Hand-over after the visit to a wholesaler of charging accessories

Their customers drive imported cars with a NACS inlet and cannot use the Type 2 cables of European AC stations. They want a hand-sized Type 2 to NACS charging adapter for one phase, 20,000 a year.

**Targets**
- 230 V, 50 Hz, 32 A without time limit; terminals at most 50 K above ambient. The station has a 40 A breaker; prospective fault current is 1.5 kA.
- Outdoors, -30 to +50 °C; IP54 with both ends mated.
- 10,000 matings, each under 100 N at either end.
- Carries 100 N of hanging connector and cable while plugged into the car.
- The driver can ask the car to release it with one thumb, at 10 N or less.
- Fits a pouch of 190 x 70 x 65 mm; 350 g at most.
- Works cost under 20 euros, tooling apart.

**Cable side: IEC 62196-2 male face**
- Block 51.6 mm across at its foot, standing out 33.5, with a flat on top.
- From the middle: earth at the centre; L1 and N 16 to each side; L2 and L3 8 to each side, 13.9 down; pilot and proximity 8 to each side, 11.2 up.
- Pins 6 and 3 mm, in bores of 14.5 and 10, 29 deep. Earth makes first, pilot last.
- The cable has a 220 ohm coding resistor from proximity to earth.

**Car side: SAE J3400 connector face**
- Nose about 42 x 35 mm, standing out 42. The car's pins are 9 mm (power, 21.5 apart), 3.6 (earth) and 1.6 (signals).
- The car's pawl locks into the nose's underside.
- The car reads 150 ohm from proximity to earth when plugged in, and 480 ohm as a request to release, both ±10%.

**Maker**
A mid-sized connector firm: metal stamping, plastics and rubber moulding, machining, cable and electronics assembly. Outside suppliers cover castings, extrusions, plating, springs, tooling and catalogue parts.

---

**What the brief loads**

Three cases size the adapter: 32 A for hours at +50 °C, a 1.5 kA earth fault until the breaker clears, and a cable hanging on the far end. With a 50 K rise the terminals reach 100 °C, so pressure on the power and earth contacts must not depend on brass staying springy, and the housing must stay stiff and resist flame.

**One rigid body**

A short cable between two plugs would take weight off the inlet. From face to wire joint, the two ends need 47.5 and 44.5 mm. Within 190 mm that leaves 98 mm for two grips, two cable glands and a bend. A rigid body needs one grip and no glands. It is 89 mm long between the noses.

**Two shells and two separate noses**

Noses moulded as halves of the shells would save two pieces, but on the Type 2 face L1, earth and N lie on the middle line, so the seam would cut three bores and run out at the mating face. Each nose is therefore one piece.

A one-piece sleeve would avoid the long seams. However, the last nose has to be filled outside it, at least 6.5 mm further out than its final place, and that much more stiff 6 mm² wire must then fold back in. Two shells parted at the axis let the wires lie in with about 4 mm to spare.

The body repeats the Type 2 block's outline, 3.7 mm larger all round. Its flat top stops the nose from turning.

**Holding the noses against the cable**

Each nose has a foot 3.5 mm thick, with a 2 mm flange at its front, in a channel of the shells. The channel has 0.3 mm of play on each side of the foot at the parting and narrows with depth until it wedges the foot. Eight small crush ribs take up the radial play.

- At the Type 2 end the flange overlaps the end wall by 1.4 mm. Over about 163 mm of edge that is 230 mm². If the wedge leaves only a tenth of it bearing, 100 N gives 100 / 23 = 4 MPa.
- The 100 N hang from the cable's connector, say 100 mm beyond the Type 2 face and so 222.5 mm from the car end's wall: 22 N·m. The car nose there is a shell 1.8 mm thick with a section modulus near 1,900 mm³, so it sees about 12 MPa.

Shells, noses and contact retainers are PA6-GF30 V0.

**The current path**

L1 and N each run from a 6 mm pin through a 6 mm² silicone-insulated wire to a socket. A solid rod would save two crimps, but the contacts at the two ends lie 5.25 mm sideways and 3.9 mm in height apart. The rod would need cranking and would tie both noses together rigidly.

- Pin: 32 / 28.3 = 1.1 A/mm².
- Wire: 32 / 6 = 5.3 A/mm².
- Power socket's fingers at their thinnest, the spring groove: about 18 mm², 1.8 A/mm².
- Loss: at an estimated 1.2 milliohm a pole, 2 x 32² x 0.0012 = 2.5 W.
- Earth fault: 1.5 kA heats the 6 mm² wire by about 320 K/s, or 6 K in 0.02 s. The earth socket's thinnest 13 mm² of brass heats more slowly.

**Sockets chosen for cost**

Beryllium copper fingers would spring by themselves, but the alloy is dear and needs hardening. Slit brass C260 with a stainless coil round the tips separates the jobs: brass conducts, steel presses. The power socket has six fingers and the earth socket four, bored 0.05 mm over their pins so that they lie straight on them. I estimate 6 N a finger. The signal sockets carry milliamps, so a plain fork will do.

All contacts are turned and silver-plated, 4 micron thick for the 10,000 matings.

**Make first, break last**

On the Type 2 face the earth pin ends 4 mm behind the face, the power metal 7 mm and the pilot 8.5 mm. The pilot breaks first, which tells the station to stop the current before the power contacts part. Insulating tips of PA6 V0 bring the power pins out to 4 mm behind the face. The L2 and L3 bores stay empty.

**Asking the car to let go**

The car's own pawl locks the adapter, in a 10 x 7 mm pocket under the nose. A mechanical latch of ours would duplicate it, so the button only signals. It opens a normally closed switch and puts 330 ohm in series with 150.

The cable's proximity pin is left unwired. Its 220 ohm in parallel with our 150 would read 89 ohm.

The button is insulating PC V0. The switch opens after 0.4 mm; the button stops at 1.2, within the switch's 1.6. The spring gives 4 N at rest and 5.9 N pressed.

**Keeping water out**

A cut gasket would need joints where the long seams meet the noses. A dispensed polyurethane bead round each nose runs wet into the seam beads, and they cure as one. O-rings seal the ten contacts, the button and the four screws. At the contacts they are squeezed by 25 to 27% nominally.

**Making it at 20,000 a year**

This volume pays for moulds. Both shells pull straight up and down, with 1 degree of draft on the main walls. The noses pull along their axis; only the car nose needs a slide, for its lock pocket. The tips are moulded on the plated pins. The button is turned, because a mould that opens sideways for its grooves would leave a parting line across the seal.

O-rings, E-clip, switch and screws are bought. The resistor board is etched and machine-placed.

**Order of assembly**

1. Mould the tips on the power pins; fit O-rings and socket springs.
2. Crimp the contacts on their wires.
3. Slide each comb-shaped retainer over the barrels and press the contacts into the nose.
4. Fit spring, button, clip and board in the upper shell.
5. Lay the nose beads, plug in the board and seat both noses in the upturned shell.
6. Run the seam beads, put O-rings in the lower shell, close it, and drive four 2.9 x 19 screws while the beads are wet.
7. Test continuity, insulation, both button states and gauge fit.

**Check against the brief**

- Size: met without the catch, 164.5 x 59 x 53.9 mm over noses and button; to be checked with it.
- Mass: met without the catch, 270 g, which leaves 80 g for it.
- 32 A and 50 K rise: to be tested.
- 1.5 kA fault: to be tested; the calculated heating is small.
- -30 to +50 °C, IP54 and 10,000 matings: to be tested.
- Under 100 N to mate: to be tested. At the car end, sliding friction is about (16 x 6 + 4 x 1.4) x 0.3 = 30 N; the Type 2 end depends on the cable's connector.
- 100 N hanging: missed without the catch, since only friction holds the cable's connector. In the adapter itself the car nose's stress is low, but no sum yet covers the 22 N·m on the flange, end wall and rib at the car end. That stress is to be worked out before release, and the wedged joints are to be tested.
- Thumb force: to be tested; 5.9 N of spring plus an estimated 1.3 N of seal drag and the switch's own force.
- Proximity: 150 and 480 ohm nominal; tolerance to be tested.
- Mating order on the Type 2 face: right by the pin ends, 4, 7 and 8.5 mm behind the face; to be tested with a cable's connector, also in a fast pull, since the pilot leads by only 1.5 mm.
- Fit of both faces: to be tested with gauges. Draft takes the 14.5 mm bores from 14.7 at the mouth to 14.2 at the floor, and the lock pocket needs trying with a car's pawl.
- Cost: not costed; to be worked out against the 20 euros. Brass sockets with steel coils, shells without slides and a button without a latch serve it.

One weak spot I don't accept: the cable's connector is held by contact friction alone, so a tug can part it at 32 A and draw an arc, with the pilot only 1.5 mm ahead. A secure hold on the connector is therefore missed. Before the design is released, it needs a catch that holds the connector and has the current stopped before it lets go. Still to be worked out are where it grips, for which the recess that a car's locking pin enters has to be measured on real connectors; how far its lever moves between opening the pilot and letting go, so that the station has time to switch off; and how it is sealed and fits the 80 g and the pouch's spare 11 mm of height. The model doesn't have this catch yet.

A hazard that stays open: the car-end power sockets lie open 4 mm behind the face and rely on the station staying dead until the pilot is made. The standard test finger, its tip rounded to a 4 mm radius, passes their 9.6 mm mouths and touches the metal, so before release they need insulating tips or a deeper seat. The model doesn't have these yet.

A trade-off I accept: repair means cutting the sealant.

design.py (build123d, millimetres) builds the pieces and their assembly, and ends with product, the parts list, where each made piece names the folder of its shop programs. Its other words: bodies: what moves as one, the first standing still; joins: how the copies of a body hold; joints: a tree, each at 0 in the pose drawn; after: joints that move first; flexible: thin and springy; stops: copies that meet at the end of a range; followers: pushed along until they touch; springs: their two ends; order: each copy with the way it comes from, and how far; show: about six seconds of the product at work; stands: false if it is held, hung or bolted down; mounted: what a wall, door or bench holds; in_place: wound, tied or threaded where it sits; carries: the load of its use; yearly: how many are made in a year; spec: the ratings, loads, sizes and flows of such a product; tools: tool points with their payload; harnesses: wires and cables with their ends, holds and runs, cut to length.

FILE: design.py
"""Rigid AC charging adapter, Type 2 to NACS: one phase, 230 V, 32 A."""
from collections import namedtuple
from math import copysign, radians, tan

from build123d import *


# Body: two shells that part at the axis
BODY_L, BODY_R, BODY_FLAT, BODY_CORNER = 89, 29.5, 22.5, 10
WALL, DRAFT, CORE_DRAFT, PLAY, BLEND = 2.5, 1, 0.5, 0.1, 0.5
FIT, CHANNEL_PLAY, CHANNEL_DRAFT = 0.15, 0.3, {1: 0.9, -1: 0.65}  # each half of a channel narrows until it wedges the nose's foot
RIB_T, RIB_H, RIM_Y, CHANNEL_WALL = 1.5, 5.5, {1: 25.6, -1: 26.5}, 2  # a rib behind each nose backs its retainer
WINDOW_W, WINDOW_H = 30, {1: 8, -1: 15.5}  # the wires' way through the rib at the car end
SEAM_Y, GROOVE_L, GROOVE_W, GROOVE_H, TONGUE_L, TONGUE_W, TONGUE_H = 27.6, 79, 1.8, 2.2, 75, 1.5, 1
SCREW_D, PILOT_D, CLEAR_D, SHELL_BOSS_D = 2.9, 2.5, 3.2, 7
WELL_D, SHELL_SCREWS = 6, [(x, y) for x in (-17, 17) for y in (-20, 20)]
TOWER_D, BOSS_Z, SHELL_SCREW_L, ENTRY_DEPTH, PILOT_DEPTH = 9, -3.5, 19, 6, 20
SCREW_RING, SCREW_GLAND_D, SCREW_GLAND = (4, 1), 5.7, 0.8  # a face seal on each tower, 0.3 tight in its recess so that it stays there
HEAD_Z = BOSS_Z - SCREW_GLAND - WALL
LABEL_L, LABEL_Y, LABEL_Z, LABEL_DEPTH = 40, 25, -2, 0.3

# Noses: z runs outward from the back face, which lies NOSE_X from the body's middle
FOOT, NOSE_TAPER, NOSE_EDGE, BORE_EDGE = 3.7, 0.7, 0.8, 0.3
NOSE_X, BEAD_W, FLANGE_Z, SKIRT = 38, 1.5, 3.5, 2
CRUSH_D, CRUSH, CRUSH_RIBS = 1, 0.05, 6  # ribs on each flange, on which the shells close
CORE_D, SLEEVE_D, BARREL_PLAY = 4.4, 9.4, 0.2

# Type 2 male face, IEC 62196-2: 51.6 across at the foot, 50.7 at the face
T2_L, T2_DEPTH, T2_BORE, T2_SMALL_BORE = 40, 29, 14.5, 10
T2 = {"L1": (-16, 0), "N": (16, 0), "PE": (0, 0), "CP": (8, 11.2), "PP": (-8, 11.2), "L2": (-8, -13.9), "L3": (8, -13.9)}
T2_SEAT_Z = WALL
T2_CORES = [(0, 14.3), (0, -21.2), (-17.3, 11), (17.3, 11), (-18.4, -10.6), (18.4, -10.6)]

# NACS connector face: contacts to SAE J3400, about a datum that lies CAR_DROP under the body's axis
CAR_L, CAR_BOTTOM, CAR_DROP = 48.5, 17, 3
CAR_ARCS = [(20, 40), (23, 65), (7, 60)]  # radius and angle of chin, side and shoulder
NACS = {"L1": (10.75, 6.9), "N": (-10.75, 6.9), "PE": (0, -9), "CP": (-8.5, -9.6), "PP": (8.5, -9.6)}
SLOT_DEPTH, TUBE_D, ISLAND_R, ISLAND_TOP = 24, 17.5, 20, -4.5
LOCK_W, LOCK_L, LOCK_DEPTH, LOCK_Z = 10, 7, 3, 26  # pocket for the car's pawl
CAR_WALL, CAR_SEAT_Z = 1.8, 14
CAR_CORES = {4.4: [(0, 5.5), (-6, -2.8), (6, -2.8)], 5: [(-13.5, -3.5), (13.5, -3.5)], 2.6: [(-4, 14.3), (4, 14.3), (0, 12), (0, -0.5)]}

# Contacts: z = 0 is the back of the collar, length counts from its front, ring is the O-ring's bore and cord.
# A socket takes its pin through a mouth in the nose. Power and earth sockets are bored to size, so that their soft fingers
# bear on their faces, and a coil spring round the tips closes them by about 0.2 a side; they are drawn as a pin holds them.
# Signal sockets are forks
Contact = namedtuple("Contact", "d length collar ring barrel cup pin mouth finger_l fingers coil", defaults=[0] * 5)
Coil = namedtuple("Coil", "wire turns free_bore")  # wound smaller than its groove: each finger presses with 6 N, and 4 N on a pin worn by 0.1
LARGE_RING, MEDIUM_RING, SMALL_RING, RING_STRETCH, GLAND_W = (11, 1.5), (6, 1.5), (3.5, 1.2), 0.1, 2
POWER_PIN = Contact(6, 24.5, 8.2, MEDIUM_RING, 5.6, 3.6)
EARTH_PIN = Contact(6, 27.5, 8.2, MEDIUM_RING, 5.6, 3.6)
PILOT_PIN = Contact(3, 23, 5.2, SMALL_RING, 2.4, 1.1)  # ends just behind the power pins' metal: makes last and breaks first
POWER_SOCKET = Contact(11, 24.5, 13.2, LARGE_RING, 5.6, 3.6, 9, 9.6, 20, 6, Coil(0.5, 4, 9.5))
EARTH_SOCKET = Contact(6, 26.5, 8.2, MEDIUM_RING, 5.6, 3.8, 3.6, 4.2, 21, 4, Coil(0.3, 7, 5.15))  # its barrel also takes the board's earth lead
SIGNAL_SOCKET = Contact(3.4, 23.5, 5.2, SMALL_RING, 2.4, 1.1, 1.6, 2.1, 13)
COLLAR_L, CHAMBER_STEP, BARREL_L, CUP_DEPTH, CHAMFER = 6, 0.4, 10, 8, 0.2
BORE_PLAY, LAND, RELIEF, RAMP, LEAD_IN, SLIT, BORE_PAST = 0.05, 3, 0.25, 1, 0.3, 0.5, 1.5  # socket bores
FORK_GAP, FORK_WINDOW = 1.3, 2  # the pin opens each flat jaw by 0.15
COIL_GROOVE_W, COIL_LIP, COIL_GAP = 2.8, 0.8, 0.02
TIP_L, TIP_D, TIP_CONE, STEM_D, STEM_HEAD_D, STEM_STEP = 3, 3.5, 1.5, 2.2, 3.2, 1
# The PP pin is unwired: the cable's coding resistor must not reach the car
PINS = {"L1": POWER_PIN, "N": POWER_PIN, "PE": EARTH_PIN, "CP": PILOT_PIN, "PP": PILOT_PIN}
SOCKETS = {"L1": POWER_SOCKET, "N": POWER_SOCKET, "PE": EARTH_SOCKET, "CP": SIGNAL_SOCKET, "PP": SIGNAL_SOCKET}

# Release button, an insulating plunger in a well of the upper shell: z = 0 is the underside of its head.
# Its shank lands on the well's floor, and a clip under the floor keeps it in
BUTTON_X, BUTTON_D, CROWN, DIMPLE_D, BEZEL_D, BEZEL_H, BEZEL_MOUTH, BEZEL_EDGE = 33.5, 5.6, 0.6, 1.5, 8.5, 1, 6.4, 0.8
STROKE, BUTTON_PROUD = 1.2, 0.9  # the switch opens after 0.4, with the button still above its bezel
BUTTON_H, SHANK_D, BUTTON_STEM_D, BUTTON_L, BUTTON_WELL_D, FLOOR_T = 3.8, 4, 3, 7.8, 8.2, 1.5
BUTTON_ROOT_D, BUTTON_RING, BUTTON_RING_Z, BUTTON_GLAND_W = 4.2, (4, 1), 1.5, 1.3
SPRING_D, SPRING_WIRE, SPRING_L, SPRING_FREE = 5.4, 0.5, 4.6, 7.2  # preloaded to three times the drag of the greased O-ring
CLIP_BORE, CLIP_D, CLIP_T, CLIP_GROOVE_W = 2.3, 6, 0.6, 0.65  # E-clip, DIN 6799
BUTTON_Z, CLIP_Z = BODY_FLAT + BEZEL_H + BUTTON_PROUD - BUTTON_H, -SPRING_L - FLOOR_T
SWITCH_W, SWITCH_H, SWITCH_STEM_D, SWITCH_STEM_L, SWITCH_TRAVEL = 4, 2.8, 1.5, 2.5, 1.6

# Proximity board, 150 ohm at rest and 480 ohm pressed: its origin lies under the button
BOARD_L, BOARD_W, BOARD_T, BOARD_END = 40, 10, 1.6, 3
BOARD_SCREWS, BOARD_HOLE_D, BOARD_BOSS_D, BOARD_PILOT_D = [(-8, 0), (-21, 0)], 2.5, 4.8, 1.8
BOARD_TOP = BUTTON_Z - BUTTON_L - SWITCH_TRAVEL - SWITCH_H

LINK_Y, LINK_BOW = 12, 6  # the power links pass inside the screw bosses, in a bow that takes up their tolerance

UP, HALF_TURN = (Align.CENTER, Align.CENTER, Align.MIN), Rot(Z=180)


def dee(inset):
    """The body's section, a circle with a flat top, drawn in by inset."""
    with BuildSketch() as section:
        Circle(BODY_R - inset)
        split(bisect_by=Plane.XZ.offset(inset - BODY_FLAT))
        fillet(section.vertices().group_by(Axis.Y)[-1], BODY_CORNER - inset)
    return section.sketch


def shield(inset):
    """The car nose's section about the NACS datum, drawn in by inset."""
    with BuildSketch() as section:
        with BuildLine():
            point, way = (0, inset - CAR_BOTTOM), (1, 0)
            for radius, angle in CAR_ARCS:
                arc = JernArc(point, way, radius - inset, angle)
                point, way = arc @ 1, arc % 1
            mirror(about=Plane.YZ)
            TangentArc(point, (-point.X, point.Y), tangent=way)
        make_face()
    return section.sketch


def drafted(section, start, end, draft=CORE_DRAFT):
    """A sketch drawn out along z from start to end, narrowing by draft on the way."""
    neutral = Plane((0, 0, start), z_dir=(0, 0, end - start))
    with BuildPart() as part:
        with BuildSketch(Plane.XY.offset(start)):
            add(section)
        extrude(amount=end - start)
        if draft:
            add([solid.draft(solid.faces().filter_by(Axis.Z, reverse=True), neutral, draft) for solid in part.solids()], mode=Mode.REPLACE)
    return part.part


def posts(points, d, start, end, draft=CORE_DRAFT):
    """Round bosses or cores, of diameter d at start."""
    with BuildSketch() as circles:
        with Locations(*points):
            Circle(d / 2)
    return drafted(circles.sketch, start, end, draft)


def lead_in(at, d, z):
    """The cone that eases an O-ring into a bore."""
    return posts([at], d + 2 * LEAD_IN, z, z + 2 * LEAD_IN, 35)


def prism(section, x0=-BODY_L / 2, x1=BODY_L / 2):
    with BuildPart() as part:
        with BuildSketch(Plane.YZ.offset(x0)):
            add(section)
        extrude(amount=x1 - x0)
    return part.part


def bay(section, side, x0=-BODY_L / 2, x1=BODY_L / 2, draft=DRAFT):
    """The upper (side 1) or lower (-1) half of a prism, its ends drafted from the parting."""
    high = BODY_R + 1
    lean = high * tan(radians(draft))
    with BuildPart() as part:
        with BuildSketch(Plane.XZ):
            Polygon(*[(x0, 0), (x1, 0), (x1 - lean, side * high), (x0 + lean, side * high)][::side], align=None)
        extrude(amount=high, both=True)
        add(prism(section, x0 - 1, x1 + 1), mode=Mode.INTERSECT)
    return part.part


def outer_form(side):
    with BuildPart() as part:
        add(bay(dee(0), side))
        fillet([edge for edge in part.edges() if abs(edge.center().X) > NOSE_X and side * edge.center().Z > 1], BLEND)
    return part.part


def channel(side):
    """The room for the Type 2 nose's flange, between a rib and the end wall."""
    return bay(dee(CHANNEL_WALL), side, NOSE_X - CHANNEL_PLAY, NOSE_X + FLANGE_Z + CHANNEL_PLAY, CHANNEL_DRAFT[side])


def gap(width, height, side):
    """An opening that narrows away from the parting."""
    with BuildSketch() as opening:
        Trapezoid(width, height, 90 - DRAFT, rotation=90 - 90 * side, align=(Align.CENTER, Align.MIN))
    return opening.sketch


def half_shell(side):
    """A trough with thick rims, and at each end a channel for a nose."""
    rib = NOSE_X - CHANNEL_PLAY - RIB_T
    with BuildSketch() as room:
        add(dee(WALL))
        add(gap(2 * RIM_Y[side], BODY_R, side), mode=Mode.INTERSECT)
    with BuildSketch() as car_opening:
        with Locations((0, -CAR_DROP)):
            add(shield(-FIT))
        if side > 0:  # straight down from the nose's widest line, so that it drops in
            Rectangle(car_opening.sketch.bounding_box().size.X + PLAY, 3 * CAR_DROP)
    with BuildPart() as part:
        add(outer_form(side))
        add(bay(room.sketch, side, -rib, rib), mode=Mode.SUBTRACT)
        add([channel(side), HALF_TURN * channel(side)], mode=Mode.SUBTRACT)
        add(prism(dee(WALL + RIB_H), 0, NOSE_X), mode=Mode.SUBTRACT)
        add(prism(gap(WINDOW_W, WINDOW_H[side], side), -NOSE_X, 0), mode=Mode.SUBTRACT)
        add(prism(dee(FOOT - FIT), NOSE_X, BODY_L), mode=Mode.SUBTRACT)
        add(prism(car_opening.sketch, -BODY_L, -NOSE_X), mode=Mode.SUBTRACT)
    return part.part


def screw_bosses(d, side):
    """The four bosses of a shell, each tied to the side wall by a rib."""
    with BuildSketch() as ribs:
        with Locations(*[(x, y + copysign(d / 2 + 2, y)) for x, y in SHELL_SCREWS]):
            Rectangle(RIB_T, 5)
    with BuildPart() as part:
        add(posts(SHELL_SCREWS, d, BOSS_Z, side * BODY_R, -CORE_DRAFT))
        add(drafted(ribs.sketch, side * (1 - BOSS_Z), side * BODY_R, -CORE_DRAFT))
        add(prism(dee(WALL - 1)), mode=Mode.INTERSECT)
    return part.part


def seam(width, length, height):
    with BuildPart() as part:
        with BuildSketch():
            with GridLocations(0, 2 * SEAM_Y, 1, 2):
                Rectangle(length, width)
        extrude(amount=height, taper=CORE_DRAFT)
    return part.part


def make_upper_shell():
    roof, button = BODY_FLAT - WALL, [(BUTTON_X, 0)]
    with BuildPart() as part:
        add(half_shell(1))
        add(seam(GROOVE_W, GROOVE_L, GROOVE_H), mode=Mode.SUBTRACT)
        add(screw_bosses(SHELL_BOSS_D, 1))
        add(posts(SHELL_SCREWS, CLEAR_D, BOSS_Z, BOSS_Z + ENTRY_DEPTH), mode=Mode.SUBTRACT)
        add(posts(SHELL_SCREWS, PILOT_D, BOSS_Z + ENTRY_DEPTH, BOSS_Z + PILOT_DEPTH), mode=Mode.SUBTRACT)
        with Locations(*button):
            add(posts(BOARD_SCREWS, BOARD_BOSS_D, BOARD_TOP, roof, -CORE_DRAFT))
            add(posts(BOARD_SCREWS, BOARD_PILOT_D, BOARD_TOP, roof), mode=Mode.SUBTRACT)
        # Bezel, and the button's well under it
        add(posts(button, BEZEL_D, BODY_FLAT, BODY_FLAT + BEZEL_H, DRAFT))
        fillet(part.edges().group_by(Axis.Z)[-1], BEZEL_EDGE)
        add(posts(button, BUTTON_WELL_D, BUTTON_Z + CLIP_Z, roof, -CORE_DRAFT))
        add(button_bore(), mode=Mode.SUBTRACT)
    return part.part


def button_bore():
    """A lead-in, the bore that the button's O-ring runs in, the spring's room, and the stem's hole in the floor."""
    r, stem, top = BUTTON_D / 2 + PLAY, BUTTON_STEM_D / 2 + PLAY, BUTTON_H - BUTTON_PROUD
    return Pos(BUTTON_X, 0, BUTTON_Z) * turned([(0, CLIP_Z), (stem, CLIP_Z), (stem, -SPRING_L), (r - PLAY / 2, -SPRING_L), (r, -BLEND),
                                                (r, top - BLEND), (BEZEL_MOUTH / 2, top), (0, top)])


def lower_recesses():
    """The screw wells, and the recess for the rating label on the far side."""
    with BuildSketch() as label:
        with Locations((0, BODY_R)):
            Rectangle(LABEL_L, 2 * (BODY_R - LABEL_Y))
    with BuildPart() as part:
        add(drafted(label.sketch, LABEL_Z, -BODY_R, -DRAFT))
        add(prism(dee(LABEL_DEPTH)), mode=Mode.SUBTRACT)
        add(posts(SHELL_SCREWS, WELL_D, HEAD_Z, -BODY_R, -CORE_DRAFT))
    return part.part


def make_lower_shell():
    with BuildPart() as part:
        add(half_shell(-1))
        add(seam(TONGUE_W, TONGUE_L, TONGUE_H))
        add(screw_bosses(TOWER_D, -1))
        add(lower_recesses(), mode=Mode.SUBTRACT)
        add(posts(SHELL_SCREWS, CLEAR_D, BOSS_Z, HEAD_Z, 0), mode=Mode.SUBTRACT)
        add(posts(SHELL_SCREWS, SCREW_GLAND_D, BOSS_Z, BOSS_Z - SCREW_GLAND), mode=Mode.SUBTRACT)
    return part.part


def nose_flange():
    """The seat for a bead of sealant, and the flange, which lie in a channel of the shells."""
    with BuildPart() as part:
        extrude(dee(FOOT), BEAD_W)
        with BuildSketch(Plane.XY.offset(BEAD_W)):
            add(dee(CHANNEL_WALL + FIT))
            inset = CHANNEL_WALL - CRUSH + CRUSH_D / 2
            with PolarLocations(BODY_R - inset, CRUSH_RIBS, start_angle=150, angular_range=240, endpoint=True):
                Circle(CRUSH_D / 2)
            with Locations((0, BODY_FLAT - inset)), GridLocations(BODY_FLAT, 0, 2, 1):
                Circle(CRUSH_D / 2)
        extrude(amount=FLANGE_Z - BEAD_W)
    return part.part


def type_2_hollow():
    """The back of the Type 2 nose, cored out round the contact seats."""
    floor = T2_L - T2_DEPTH - WALL
    with BuildPart() as part:
        extrude(dee(FOOT + SKIRT), floor, taper=DRAFT)
        for net, pin in PINS.items():
            seat = pin.collar + 2 * PLAY
            add(posts([T2[net]], seat + 2 * RIB_T, T2_SEAT_Z, floor, -DRAFT), mode=Mode.SUBTRACT)
            add(posts([T2[net]], seat, T2_SEAT_Z, T2_SEAT_Z + COLLAR_L + FIT))
            add(lead_in(T2[net], seat, T2_SEAT_Z))
        add(posts(T2_CORES, CORE_D, floor, T2_L - WALL))
    return part.part


def make_type_2_nose():
    with BuildPart() as part:
        add(nose_flange())
        with BuildSketch(Plane.XY.offset(FLANGE_Z)):
            add(dee(FOOT))
        extrude(amount=T2_L - FLANGE_Z, taper=NOSE_TAPER)
        fillet(part.edges().group_by(Axis.Z)[-1], NOSE_EDGE)
        for net, at in T2.items():
            bore = T2_SMALL_BORE if net in ("CP", "PP") else T2_BORE
            add(posts([at], bore + 2 * PLAY, T2_L, T2_L - T2_DEPTH), mode=Mode.SUBTRACT)
        fillet(part.faces().sort_by(Axis.Z)[-1].inner_wires().edges(), BORE_EDGE)
        add(type_2_hollow(), mode=Mode.SUBTRACT)
        for net, pin in PINS.items():
            add(posts([T2[net]], pin.d + 2 * PLAY, T2_SEAT_Z, T2_L, 0), mode=Mode.SUBTRACT)
    return part.part


def car_hollow():
    """The back of the car nose: the retainer's pocket, and a seat and a chamber for each socket."""
    step = CAR_SEAT_Z + COLLAR_L + FIT
    with BuildPart() as part:
        add([lead_in(NACS[net], socket.collar + 2 * PLAY, CAR_SEAT_Z) for net, socket in SOCKETS.items()])
        extrude(shield(CAR_WALL), step, taper=DRAFT, mode=Mode.INTERSECT)
        extrude(shield(CAR_WALL), CAR_SEAT_Z, taper=DRAFT)
        for net, socket in SOCKETS.items():
            add(posts([NACS[net]], socket.collar + 2 * PLAY, CAR_SEAT_Z, step))
            add(posts([NACS[net]], socket.collar - 2 * CHAMBER_STEP, step, step + socket.length + 0.3))
        for d, points in CAR_CORES.items():
            add(posts(points, d, CAR_SEAT_Z, CAR_L - SLOT_DEPTH - SKIRT))
    return part.part


def barrier_slot():
    """The winged slot between the sockets, which takes the inlet's barrier."""
    with BuildSketch() as slot:
        add(shield(WALL))
        with Locations(NACS["L1"], NACS["N"]), Locations(Rot(Z=90)):
            Circle(TUBE_D / 2, mode=Mode.SUBTRACT)
        with Locations((0, ISLAND_TOP - ISLAND_R)):
            Circle(ISLAND_R, mode=Mode.SUBTRACT)
        fillet(slot.vertices(), 1)
    return drafted(slot.sketch, CAR_L, CAR_L - SLOT_DEPTH)


def lock_pocket(reach=LOCK_DEPTH):
    with BuildPart() as part:
        with BuildSketch(Plane.XZ.offset(CAR_BOTTOM - LOCK_DEPTH)):
            with Locations((0, LOCK_Z)):
                RectangleRounded(LOCK_W, LOCK_L, 1)
        extrude(amount=reach, taper=-DRAFT)
    return part.part


def make_car_nose():
    with BuildPart() as part:
        with Locations((0, CAR_DROP)):
            add(nose_flange())
        with BuildSketch(Plane.XY.offset(FLANGE_Z)):
            add(shield(0))
        extrude(amount=CAR_L - FLANGE_Z, taper=NOSE_TAPER)
        fillet(part.edges().group_by(Axis.Z)[-1], NOSE_EDGE)
        add(barrier_slot(), mode=Mode.SUBTRACT)
        add(car_hollow(), mode=Mode.SUBTRACT)
        for net, socket in SOCKETS.items():
            with Locations((*NACS[net], CAR_L)):
                CounterSinkHole(socket.mouth / 2, socket.mouth / 2 + LEAD_IN, COLLAR_L, 90)
        add(lock_pocket(), mode=Mode.SUBTRACT)
    return part.part


def retainer(blank, places, contacts):
    """A comb behind the collars: its slots open upward, so that it slides over contacts that are already crimped."""
    with BuildPart() as part:
        add(blank)
        for net, contact in contacts.items():
            with BuildSketch() as slot:
                with Locations(places[net]), Locations((0, BODY_R / 2)):
                    SlotCenterToCenter(BODY_R, contact.barrel + 2 * BARREL_PLAY, rotation=90)
            add(drafted(slot.sketch, 0, -CAR_SEAT_Z, -CORE_DRAFT), mode=Mode.SUBTRACT)
    return part.part


def make_pin_retainer():
    """A plate, with a trough round each power and earth barrel."""
    with BuildSketch() as troughs:
        with Locations(T2["L1"], T2["N"], T2["PE"]):
            Circle(SLEEVE_D / 2)
            Rectangle(SLEEVE_D, SLEEVE_D / 2, align=(Align.CENTER, Align.MIN))
    with BuildPart() as blank:
        extrude(dee(FOOT + SKIRT + 2 * PLAY), -WALL, taper=DRAFT)
        add(drafted(troughs.sketch, -WALL, -BARREL_L))
    return retainer(blank.part, T2, PINS)


def make_socket_retainer():
    """A plate, whose skirt and walls between the barrels reach back to the shells' rib."""
    inset = CAR_WALL + 4 * PLAY
    with BuildSketch() as pockets:
        add(shield(inset + RIB_T))
        Rectangle(SLEEVE_D, 2 * BODY_R, mode=Mode.SUBTRACT)
    with BuildPart() as blank:
        add(drafted(shield(inset), 0, -CAR_SEAT_Z, NOSE_TAPER))
        add(drafted(pockets.sketch, -CAR_SEAT_Z, -WALL, NOSE_TAPER), mode=Mode.SUBTRACT)
    return retainer(blank.part, NACS, SOCKETS)


def turned(profile):
    """A solid of revolution about z, from points (radius, z)."""
    with BuildPart() as part:
        with BuildSketch(Plane.XZ):
            Polygon(*profile, align=None)
        revolve(axis=Axis.Z)
    return part.part


def drill_point(d):
    return d / 2 / tan(radians(70))


def front_profile(c):
    """A contact's outside from the back of its collar to its working end."""
    r, end = c.d / 2, COLLAR_L + c.length
    if c is POWER_PIN:
        nose = [(r, end), (STEM_HEAD_D / 2, end), (STEM_HEAD_D / 2, end + 2 * STEM_STEP)]
    elif c.pin:
        nose = [(r, end - CHAMFER), (r - CHAMFER, end)]
    else:
        nose = [(r, end - r * 0.6), (r * 0.6, end)]
    return [(c.collar / 2, 2 * CHAMFER), (c.collar / 2, COLLAR_L), (r, COLLAR_L), *nose]


def barrel_profile(c):
    """The barrel, and the collar's back with a lead-in for the O-ring."""
    r, collar = c.barrel / 2, c.collar / 2
    return [(r - CHAMFER, -BARREL_L), (r, CHAMFER - BARREL_L), (r, 0), (collar - CHAMFER, 0), (collar, 2 * CHAMFER)]


def groove(root_d, middle, width):
    return turned([(root_d / 2, middle - width / 2), (root_d + 2, middle - width / 2), (root_d + 2, middle + width / 2), (root_d / 2, middle + width / 2)])


def coil_groove(c):
    """Root diameter, middle and width of the groove round a socket's tips."""
    return c.d - c.coil.wire, COLLAR_L + c.length - COIL_LIP - COIL_GROOVE_W / 2, COIL_GROOVE_W


def bore_profile(c):
    """A socket's bore from its mouth. A fork has only the lead-in; the power socket is relieved behind a land."""
    r, end = (c.pin + BORE_PLAY) / 2, COLLAR_L + c.length
    mouth, root, slope = (r + LEAD_IN, end), end - c.finger_l, tan(radians(30))
    if not c.coil:
        return [mouth, (0, end - (r + LEAD_IN) / slope)]
    land, drilled, relief = (r, end - LEAD_IN / slope), r - PLAY, r + RELIEF / 2
    behind = [(r, end - LAND), (relief, end - LAND - RAMP), (relief, root)] if c is POWER_SOCKET else [(r, root - RAMP)]
    return [mouth, land, *behind, (drilled, root - RAMP), (drilled, root - BORE_PAST), (0, root - BORE_PAST - drill_point(2 * drilled))]


def turned_contact(c):
    """A wire barrel, a collar with a seal groove, and a pin or a slit or forked socket."""
    front, cup_floor = front_profile(c)[1:], CUP_DEPTH - BARREL_L
    end = front[-1][1]
    inside = bore_profile(c) if c.pin else [(0, end)]
    with BuildPart() as part:
        add(turned([(0, cup_floor + drill_point(c.cup)), (c.cup / 2, cup_floor), (c.cup / 2, -BARREL_L), *barrel_profile(c), *front, *inside]))
        add(groove(c.ring[0] + RING_STRETCH, COLLAR_L / 2, GLAND_W), mode=Mode.SUBTRACT)
        if c is POWER_PIN:  # the neck that locks the tip
            add(groove(STEM_D, end - 1.5 * STEM_STEP, STEM_STEP), mode=Mode.SUBTRACT)
        if c.coil:
            add(groove(*coil_groove(c)), mode=Mode.SUBTRACT)
            with Locations((0, 0, end)), PolarLocations(0, c.fingers // 2, angular_range=180):
                Box(2 * c.d, SLIT, 2 * c.finger_l, mode=Mode.SUBTRACT)
        elif c.pin:
            with BuildSketch(Plane.YZ):
                with Locations((0, end - (c.finger_l + LAND) / 2)):
                    SlotOverall(c.finger_l - LAND, FORK_WINDOW, rotation=90)
                with Locations((0, end)):
                    Rectangle(FORK_GAP, 2 * LAND + FORK_WINDOW)
            extrude(amount=c.d, both=True, mode=Mode.SUBTRACT)
    return part.part


def make_power_pin():
    return turned_contact(POWER_PIN)


def make_earth_pin():
    return turned_contact(EARTH_PIN)


def make_pilot_pin():
    return turned_contact(PILOT_PIN)


def make_power_socket():
    return turned_contact(POWER_SOCKET)


def make_earth_socket():
    return turned_contact(EARTH_SOCKET)


def make_signal_socket():
    return turned_contact(SIGNAL_SOCKET)


def socket_spring(c):
    """A close-wound coil, as it sits in its groove with a pin in the socket."""
    root, middle, _ = coil_groove(c)
    pitch = c.coil.wire + COIL_GAP
    with BuildPart() as part:
        with BuildLine():
            helix = Helix(pitch, pitch * c.coil.turns, (root + c.coil.wire) / 2, (0, 0, middle - pitch * c.coil.turns / 2))
        with BuildSketch(Plane(helix @ 0, z_dir=helix % 0)):
            Circle(c.coil.wire / 2)
        sweep(is_frenet=True)
    return part.part


def make_power_socket_spring():
    return socket_spring(POWER_SOCKET)


def make_earth_socket_spring():
    return socket_spring(EARTH_SOCKET)


def pin_in_tip():
    return Pos(Z=-COLLAR_L - POWER_PIN.length) * make_power_pin()


def make_pin_tip():
    with BuildPart() as part:
        add(turned([(0, 0), (POWER_PIN.d / 2, 0), (POWER_PIN.d / 2, TIP_L - TIP_CONE), (TIP_D / 2, TIP_L), (0, TIP_L)]))
        add(pin_in_tip(), mode=Mode.SUBTRACT)
    return part.part


def nose_gland():
    """The channel behind a flange, and all that it encloses."""
    with BuildPart() as part:
        add([channel(1), channel(-1)])
        split(bisect_by=Plane.YZ.offset(NOSE_X + BEAD_W), keep=Keep.BOTTOM)
    return part.part


def make_nose_seal():
    """A bead of sealant, as the shells mould it behind a flange: it seals by its bond, and the flange carries the load."""
    # Its excess fills what play is left round the flange; that film is left off
    with BuildPart() as part:
        add(nose_gland())
        add(prism(dee(FOOT)), mode=Mode.SUBTRACT)
    return part.part


def make_seam_seal():
    """A bead in the seam's groove, which runs wet into both nose beads and cures as one with them."""
    with BuildPart() as part:
        add(seam(GROOVE_W, GROOVE_L, GROOVE_H))
        add([seam(TONGUE_W, TONGUE_L, TONGUE_H), nose_gland(), HALF_TURN * nose_gland()], mode=Mode.SUBTRACT)
        split(bisect_by=Plane.XZ)
    return part.part


def make_button():
    r, shank, stem, stop = BUTTON_D / 2, SHANK_D / 2, BUTTON_STEM_D / 2, STROKE - SPRING_L
    with BuildPart() as part:
        with BuildSketch(Plane.XZ):
            with BuildLine():
                Polyline((0, BUTTON_H), (0, -BUTTON_L), (stem, -BUTTON_L), (stem, stop), (shank, stop), (shank, 0), (r, 0), (r, BUTTON_H - CROWN))
                TangentArc((0, BUTTON_H), (r, BUTTON_H - CROWN), tangent=(1, 0))
            make_face()
        revolve(axis=Axis.Z)
        add(turned([(0, BUTTON_H - drill_point(DIMPLE_D)), (DIMPLE_D / 2, BUTTON_H), (0, BUTTON_H + 1)]), mode=Mode.SUBTRACT)
        add(groove(BUTTON_ROOT_D, BUTTON_RING_Z, BUTTON_GLAND_W), mode=Mode.SUBTRACT)
        add(groove(CLIP_BORE, CLIP_Z - CLIP_T + CLIP_GROOVE_W / 2, CLIP_GROOVE_W), mode=Mode.SUBTRACT)
    return part.part


def make_button_clip():
    with BuildPart() as part:
        with BuildSketch():
            Circle(CLIP_D / 2)
            Circle(CLIP_BORE / 2, mode=Mode.SUBTRACT)
            Rectangle(0.84 * CLIP_BORE, CLIP_D, align=(Align.CENTER, Align.MIN), mode=Mode.SUBTRACT)
        extrude(amount=CLIP_T)
    return part.part


def make_button_spring():
    # A coil, drawn as its envelope
    with BuildPart() as part:
        Cylinder(SPRING_D / 2, SPRING_L, align=UP)
        Hole(SPRING_D / 2 - SPRING_WIRE)
    return part.part


def make_board():
    with BuildPart() as part:
        with Locations((BOARD_END - BOARD_L / 2, 0)):
            Box(BOARD_L, BOARD_W, BOARD_T, align=UP)
        with Locations(*BOARD_SCREWS):
            Hole(BOARD_HOLE_D / 2)
    return part.part


def make_switch():
    # Its two solder pins, which pass through the board, are left off
    with BuildPart() as part:
        Box(SWITCH_W, SWITCH_W, SWITCH_H, align=UP)
        with Locations((0, 0, SWITCH_H)):
            Hole((SWITCH_STEM_D + PLAY) / 2, SWITCH_STEM_L)
    return part.part


def make_switch_stem():
    with BuildPart() as part:
        Cylinder(SWITCH_STEM_D / 2, SWITCH_STEM_L, align=UP)
    return part.part


def make_o_ring(bore, cord):
    with BuildPart() as part:
        Torus((bore + cord) / 2, cord / 2)
    return part.part


def make_screw(d, length):
    """Thread-forming pan head screw with a cross recess."""
    with BuildPart() as part:
        Cylinder(0.95 * d, 0.83 * d, align=UP)
        fillet(part.edges().sort_by(Axis.Z)[-1], 0.35 * d)
        with Locations((0, 0, 0.83 * d)), PolarLocations(0, 2, angular_range=180):
            Box(d, d / 4, d, mode=Mode.SUBTRACT)
        add(turned([(0, -length), (d / 10, -length), (d / 2, 0.8 * d - length), (d / 2, 0), (0, 0)]))
    return part.part


# Places in the product
AXIS = Pos(Z=BODY_R)
T2_NOSE = Plane((NOSE_X, 0, BODY_R), (0, 1, 0), (1, 0, 0)).location
CAR_NOSE = Plane((-NOSE_X, 0, BODY_R - CAR_DROP), (0, -1, 0), (-1, 0, 0)).location
T2_SEAT, CAR_SEAT = T2_NOSE * Pos(Z=T2_SEAT_Z), CAR_NOSE * Pos(Z=CAR_SEAT_Z)
PIN_AT = {net: T2_SEAT * Pos(*T2[net]) for net in PINS}
SOCKET_AT = {net: CAR_SEAT * Pos(*NACS[net]) for net in SOCKETS}
BUTTON_AT, SWITCH_AT = AXIS * Pos(BUTTON_X, 0, BUTTON_Z), AXIS * Pos(BUTTON_X, 0, BOARD_TOP)
SPRING_AT = BUTTON_AT * Pos(Z=-SPRING_L)
IN_GROOVE, FLIP = Pos(Z=COLLAR_L / 2), Rot(X=180)

if __name__ == "__main__":
    assembly = Compound(children=[
        AXIS * make_upper_shell(),  # Upper shell-1
        AXIS * make_lower_shell(),  # Lower shell-1
        T2_NOSE * make_type_2_nose(),  # Type 2 nose-1
        CAR_NOSE * make_car_nose(),  # Car nose-1
        T2_SEAT * make_pin_retainer(),  # Pin retainer-1
        CAR_SEAT * make_socket_retainer(),  # Socket retainer-1
        *[PIN_AT[net] * make_power_pin() for net in ("L1", "N")],  # Power pin
        *[PIN_AT[net] * Pos(Z=COLLAR_L + POWER_PIN.length) * make_pin_tip() for net in ("L1", "N")],  # Pin tip
        PIN_AT["PE"] * make_earth_pin(),  # Earth pin-1
        *[PIN_AT[net] * make_pilot_pin() for net in ("CP", "PP")],  # Pilot pin
        *[SOCKET_AT[net] * make_power_socket() for net in ("L1", "N")],  # Power socket
        SOCKET_AT["PE"] * make_earth_socket(),  # Earth socket-1
        *[SOCKET_AT[net] * make_signal_socket() for net in ("CP", "PP")],  # Signal socket
        *[SOCKET_AT[net] * make_power_socket_spring() for net in ("L1", "N")],  # Power socket spring
        SOCKET_AT["PE"] * make_earth_socket_spring(),  # Earth socket spring-1
        *[SOCKET_AT[net] * IN_GROOVE * make_o_ring(*LARGE_RING) for net in ("L1", "N")],  # Large O-ring
        *[at * IN_GROOVE * make_o_ring(*MEDIUM_RING) for at in (PIN_AT["L1"], PIN_AT["N"], PIN_AT["PE"], SOCKET_AT["PE"])],  # Medium O-ring
        *[at[net] * IN_GROOVE * make_o_ring(*SMALL_RING) for at in (PIN_AT, SOCKET_AT) for net in ("CP", "PP")],  # Small O-ring
        *[at * make_nose_seal() for at in (AXIS, AXIS * HALF_TURN)],  # Nose seal
        *[at * make_seam_seal() for at in (AXIS, AXIS * HALF_TURN)],  # Seam seal
        *[AXIS * Pos(*at, BOSS_Z - SCREW_GLAND / 2) * make_o_ring(*SCREW_RING) for at in SHELL_SCREWS],  # Screw O-ring
        BUTTON_AT * make_button(),  # Button-1
        BUTTON_AT * Pos(Z=BUTTON_RING_Z) * make_o_ring(*BUTTON_RING),  # Button O-ring-1
        BUTTON_AT * Pos(Z=CLIP_Z - CLIP_T) * make_button_clip(),  # Button clip-1
        SPRING_AT * make_button_spring(),  # Button spring-1
        SWITCH_AT * Pos(Z=-BOARD_T) * make_board(),  # Board-1
        SWITCH_AT * make_switch(),  # Switch-1
        SWITCH_AT * Pos(Z=SWITCH_H + SWITCH_TRAVEL - SWITCH_STEM_L) * make_switch_stem(),  # Switch stem-1
        *[SWITCH_AT * Pos(*at, -BOARD_T) * FLIP * make_screw(2.2, 6.5) for at in BOARD_SCREWS],  # Board screw
        *[AXIS * Pos(*at, HEAD_Z) * FLIP * make_screw(SCREW_D, SHELL_SCREW_L) for at in SHELL_SCREWS],  # Shell screw
    ])


def put(way, travel, *copies):
    return {"put": list(copies), "from": way, "travel": travel}


def sealed(copy, ring, way, *more):
    """A contact with its O-ring, built aside."""
    return {"group": copy, "steps": [{"put": [copy]}, *more, put(way, 20, ring)]}


def barrel(copy, place):
    """A wire's end, crimped in the barrel of a loose contact."""
    # Its stripped end fills the cup, so it is cut CUP_DEPTH longer at each barrel than it is laid; barrels are drawn uncrimped
    return {"on": copy, "drawn": copy, "by": "crimp", "at": (place * Pos(Z=-BARREL_L)).position, "out": -place.z_axis.direction}


def link(net, pin, socket, length, wire, amps, *via):
    return {"name": net + " link", "after": "@" + socket,
            "ends": {"pin": barrel(pin, PIN_AT[net]), "socket": barrel(socket, SOCKET_AT[net])},
            "runs": [["pin", length, *via, "socket"]], "wires": [[net, "pin.1", "socket.1", wire, amps]]}


def lead(side):
    """A lead to the board rises between the links; its slack, to plug it in with the shell held off, lies under the roof."""
    return [[-24, 5 * side, BODY_R - 6], [-30, 12 * side, BODY_R + 14]]


RIGHT, LEFT, ABOVE, BELOW = [1, 0, 0], [-1, 0, 0], [0, 0, 1], [0, 0, -1]
SWITCH = "detector push switch 4 x 4, normally closed, opens at 0.4 of 1.6 travel, 12 V 0.1 A"
MADE = {
    ("PA6-GF30 V0", "black plastic"): ["Upper shell", "Lower shell", "Type 2 nose", "Car nose", "Pin retainer", "Socket retainer"],
    ("PA6 V0", "black plastic"): ["Pin tip"],
    ("brass C260", "silver"): ["Power pin", "Earth pin", "Pilot pin", "Power socket", "Earth socket", "Signal socket"],  # half-hard, which bears crimping
    ("cast polyurethane", "black rubber"): ["Nose seal", "Seam seal"],
    ("PC V0", "#d9d9d9 plastic"): ["Button"],
    ("stainless steel 304", "stainless steel"): ["Button spring"],
    ("FR4", "green plastic"): ["Board"],
}
CONTACTS = [
    # The tips are moulded onto the pins, not pushed on
    *[sealed(f"Power pin-{n}", f"Medium O-ring-{n}", LEFT, put(RIGHT, 10, f"Pin tip-{n}")) for n in (1, 2)],
    sealed("Earth pin-1", "Medium O-ring-3", LEFT),
    *[sealed(f"Pilot pin-{n}", f"Small O-ring-{n}", LEFT) for n in (1, 2)],
    *[sealed(f"Power socket-{n}", f"Large O-ring-{n}", RIGHT, put(LEFT, 10, f"Power socket spring-{n}")) for n in (1, 2)],
    sealed("Earth socket-1", "Medium O-ring-4", RIGHT, put(LEFT, 10, "Earth socket spring-1")),
    *[sealed(f"Signal socket-{n}", f"Small O-ring-{n + 2}", RIGHT) for n in (1, 2)],
]

product = {
    "name": "Type 2 to NACS charging adapter",
    "yearly": 20000,
    "pieces": {
        **{name: {"folder": name.lower().replace(" ", "_"), "material": material, "finish": finish} for (material, finish), names in MADE.items() for name in names},
        "Power socket spring": {"folder": "power_socket_spring", "material": "stainless spring steel 301", "finish": "stainless steel", "flexible": True},
        "Earth socket spring": {"folder": "earth_socket_spring", "material": "stainless spring steel 301", "finish": "stainless steel", "flexible": True},
        "Large O-ring": {"bought": "ORING 11x1.5", "material": "silicone"},
        "Medium O-ring": {"bought": "ORING 6x1.5", "material": "silicone"},
        "Small O-ring": {"bought": "ORING 3.5x1.2", "material": "silicone"},
        "Button O-ring": {"bought": "ORING 4x1", "material": "rubber EPDM"},
        "Screw O-ring": {"bought": "ORING 4x1", "material": "rubber EPDM"},
        "Button clip": {"bought": "DIN6799 2.3", "finish": "stainless steel"},
        "Switch": {"bought": SWITCH, "finish": "black plastic", "grams": 0.1},
        "Switch stem": {"bought": SWITCH, "finish": "white plastic", "grams": 0.01},
        "Board screw": {"bought": "TAPPING 2.2x6.5", "finish": "stainless steel"},
        "Shell screw": {"bought": "TAPPING 2.9x19", "finish": "stainless steel"},
    },
    "bodies": {"housing": ["Upper shell-1"], "button": ["Button-1", "Button O-ring-1", "Button clip-1"], "stem": ["Switch stem-1"]},
    "joins": [["Pin tip-1", "Power pin-1", "overmould"], ["Pin tip-2", "Power pin-2", "overmould"], ["Switch-1", "Board-1", "solder"],
              *[[socket.replace("-", " spring-"), socket, "snap"] for socket in ("Power socket-1", "Power socket-2", "Earth socket-1")],
              ["Nose seal-1", "Type 2 nose-1", "glue"], ["Nose seal-2", "Car nose-1", "glue"],
              *[[f"{bead} seal-{n}", shell, "glue"] for bead in ("Nose", "Seam") for n in (1, 2) for shell in ("Upper shell-1", "Lower shell-1")]],
    "joints": [{"name": name, "type": "slide", "on": "housing", "moves": body, "at": BUTTON_AT.position, "axis": BELOW, "range": [0, STROKE]}
               for name, body in (("press", "button"), ("switch", "stem"))],
    "followers": [{"joint": "switch", "between": ["Switch stem-1", "Button-1"], "toward": -1}],
    "stops": [{"joint": "press", "at": 0, "between": ["Button clip-1", "Upper shell-1"]}, {"joint": "press", "at": STROKE, "between": ["Button-1", "Upper shell-1"]}],
    "springs": [{"copy": "Button spring-1", "from": ["housing", SPRING_AT.position], "to": ["button", BUTTON_AT.position]}],
    "order": [
        # The loose contacts are crimped on their wires; then the combs slide over the barrels and press them home in the noses
        *CONTACTS,
        {"put": ["@" + contact["group"] for contact in CONTACTS]},
        put(BELOW, 45, "Pin retainer-1", "Socket retainer-1"),
        put(RIGHT, 45, "Type 2 nose-1"),
        put(LEFT, 55, "Car nose-1"),
        {"group": "upper half", "steps": [
            {"put": ["Upper shell-1"]},
            put(ABOVE, 20, "Button spring-1"),
            sealed("Button-1", "Button O-ring-1", ABOVE),
            put(ABOVE, 20, "@Button-1"),
            {"put": ["Button clip-1"], "path": [[0, -8, 0], [0, 0, -30]]},
            {"group": "board", "steps": [{"put": ["Board-1"]}, put(ABOVE, 10, "Switch-1", "Switch stem-1")]},
            put(BELOW, 40, "@board"),
            put(BELOW, 40, "Board screw-1", "Board screw-2")]},
        {"put": ["Nose seal-1", "Nose seal-2"], "in_place": "poured"},
        put(ABOVE, 40, "@upper half"),
        {"put": ["Seam seal-1", "Seam seal-2"], "in_place": "poured"},
        {"group": "lower half", "steps": [{"put": ["Lower shell-1"]}, put(ABOVE, 10, *[f"Screw O-ring-{n}" for n in (1, 2, 3, 4)])]},
        put(BELOW, 40, "@lower half"),
        put(BELOW, 45, *[f"Shell screw-{n}" for n in (1, 2, 3, 4)]),
    ],
    "harnesses": [
        link("L1", "Power pin-1", "Power socket-1", 77, "6 mm2 silicone brown", 32, [0, -LINK_Y, BODY_R - LINK_BOW]),
        link("N", "Power pin-2", "Power socket-2", 77, "6 mm2 silicone blue", 32, [0, LINK_Y, BODY_R - LINK_BOW]),
        link("CP", "Pilot pin-1", "Signal socket-1", 84, "0.5 mm2 silicone white", 0.012),
        {"name": "Earth and proximity", "after": "@Earth socket-1",
         "ends": {"pin": barrel("Earth pin-1", PIN_AT["PE"]), "socket": barrel("Earth socket-1", SOCKET_AT["PE"]),
                  "proximity": barrel("Signal socket-2", SOCKET_AT["PP"]), "plug": {"board": "Board-1", "ref": "J1"}},
         "runs": [["pin", 77, [0, 0, BODY_R - 2 * LINK_BOW], "socket"], ["socket", 80, *lead(1), "plug"], ["proximity", 80, *lead(-1), "plug"]],
         "wires": [["PE", "pin.1", "socket.1", "6 mm2 silicone green-yellow"], ["PE", "socket.1", "plug.1", "AWG22 PTFE green-yellow", 0.01],
                   ["PP", "proximity.1", "plug.2", "AWG22 silicone red", 0.01]]},
    ],
    "show": [{"move": {"press": STROKE}, "seconds": 1.5}, {"move": {"press": 0}, "seconds": 1.5}] * 2,
    "stands": False,
    "mounted": ["Car nose-1"],  # not fastened: it is plugged into the car's inlet, whose pawl locks it
    "carries": [{"on": ["Type 2 nose-1"], "newtons": 100}],
    "spec": {"mates": [["Type 2 nose-1", "type 2 male", [BODY_L / 2, 0, BODY_R], LEFT], ["Car nose-1", "NACS"]],
             "volts": 230, "amps": 32, "hz": 50, "ka": 1.5, "watts_lost": 2.5, "ip": 54, "size": [164.5, 59, 53.9], "grams": 270,  # IP54 with both ends mated
             # The button is no latch: it signals the car, which stops the current and draws back its pawl
             "swap": {"pull": RIGHT, "grip": "Upper shell-1", "release": "press", "live": False, "tools": False},
             "loads": [{"on": "Type 2 nose-1", "newtons": 100, "way": RIGHT}, {"on": "Power pin-1", "newtons": 30, "way": LEFT},
                       {"on": "Power socket-1", "newtons": 30, "way": RIGHT}]},
}
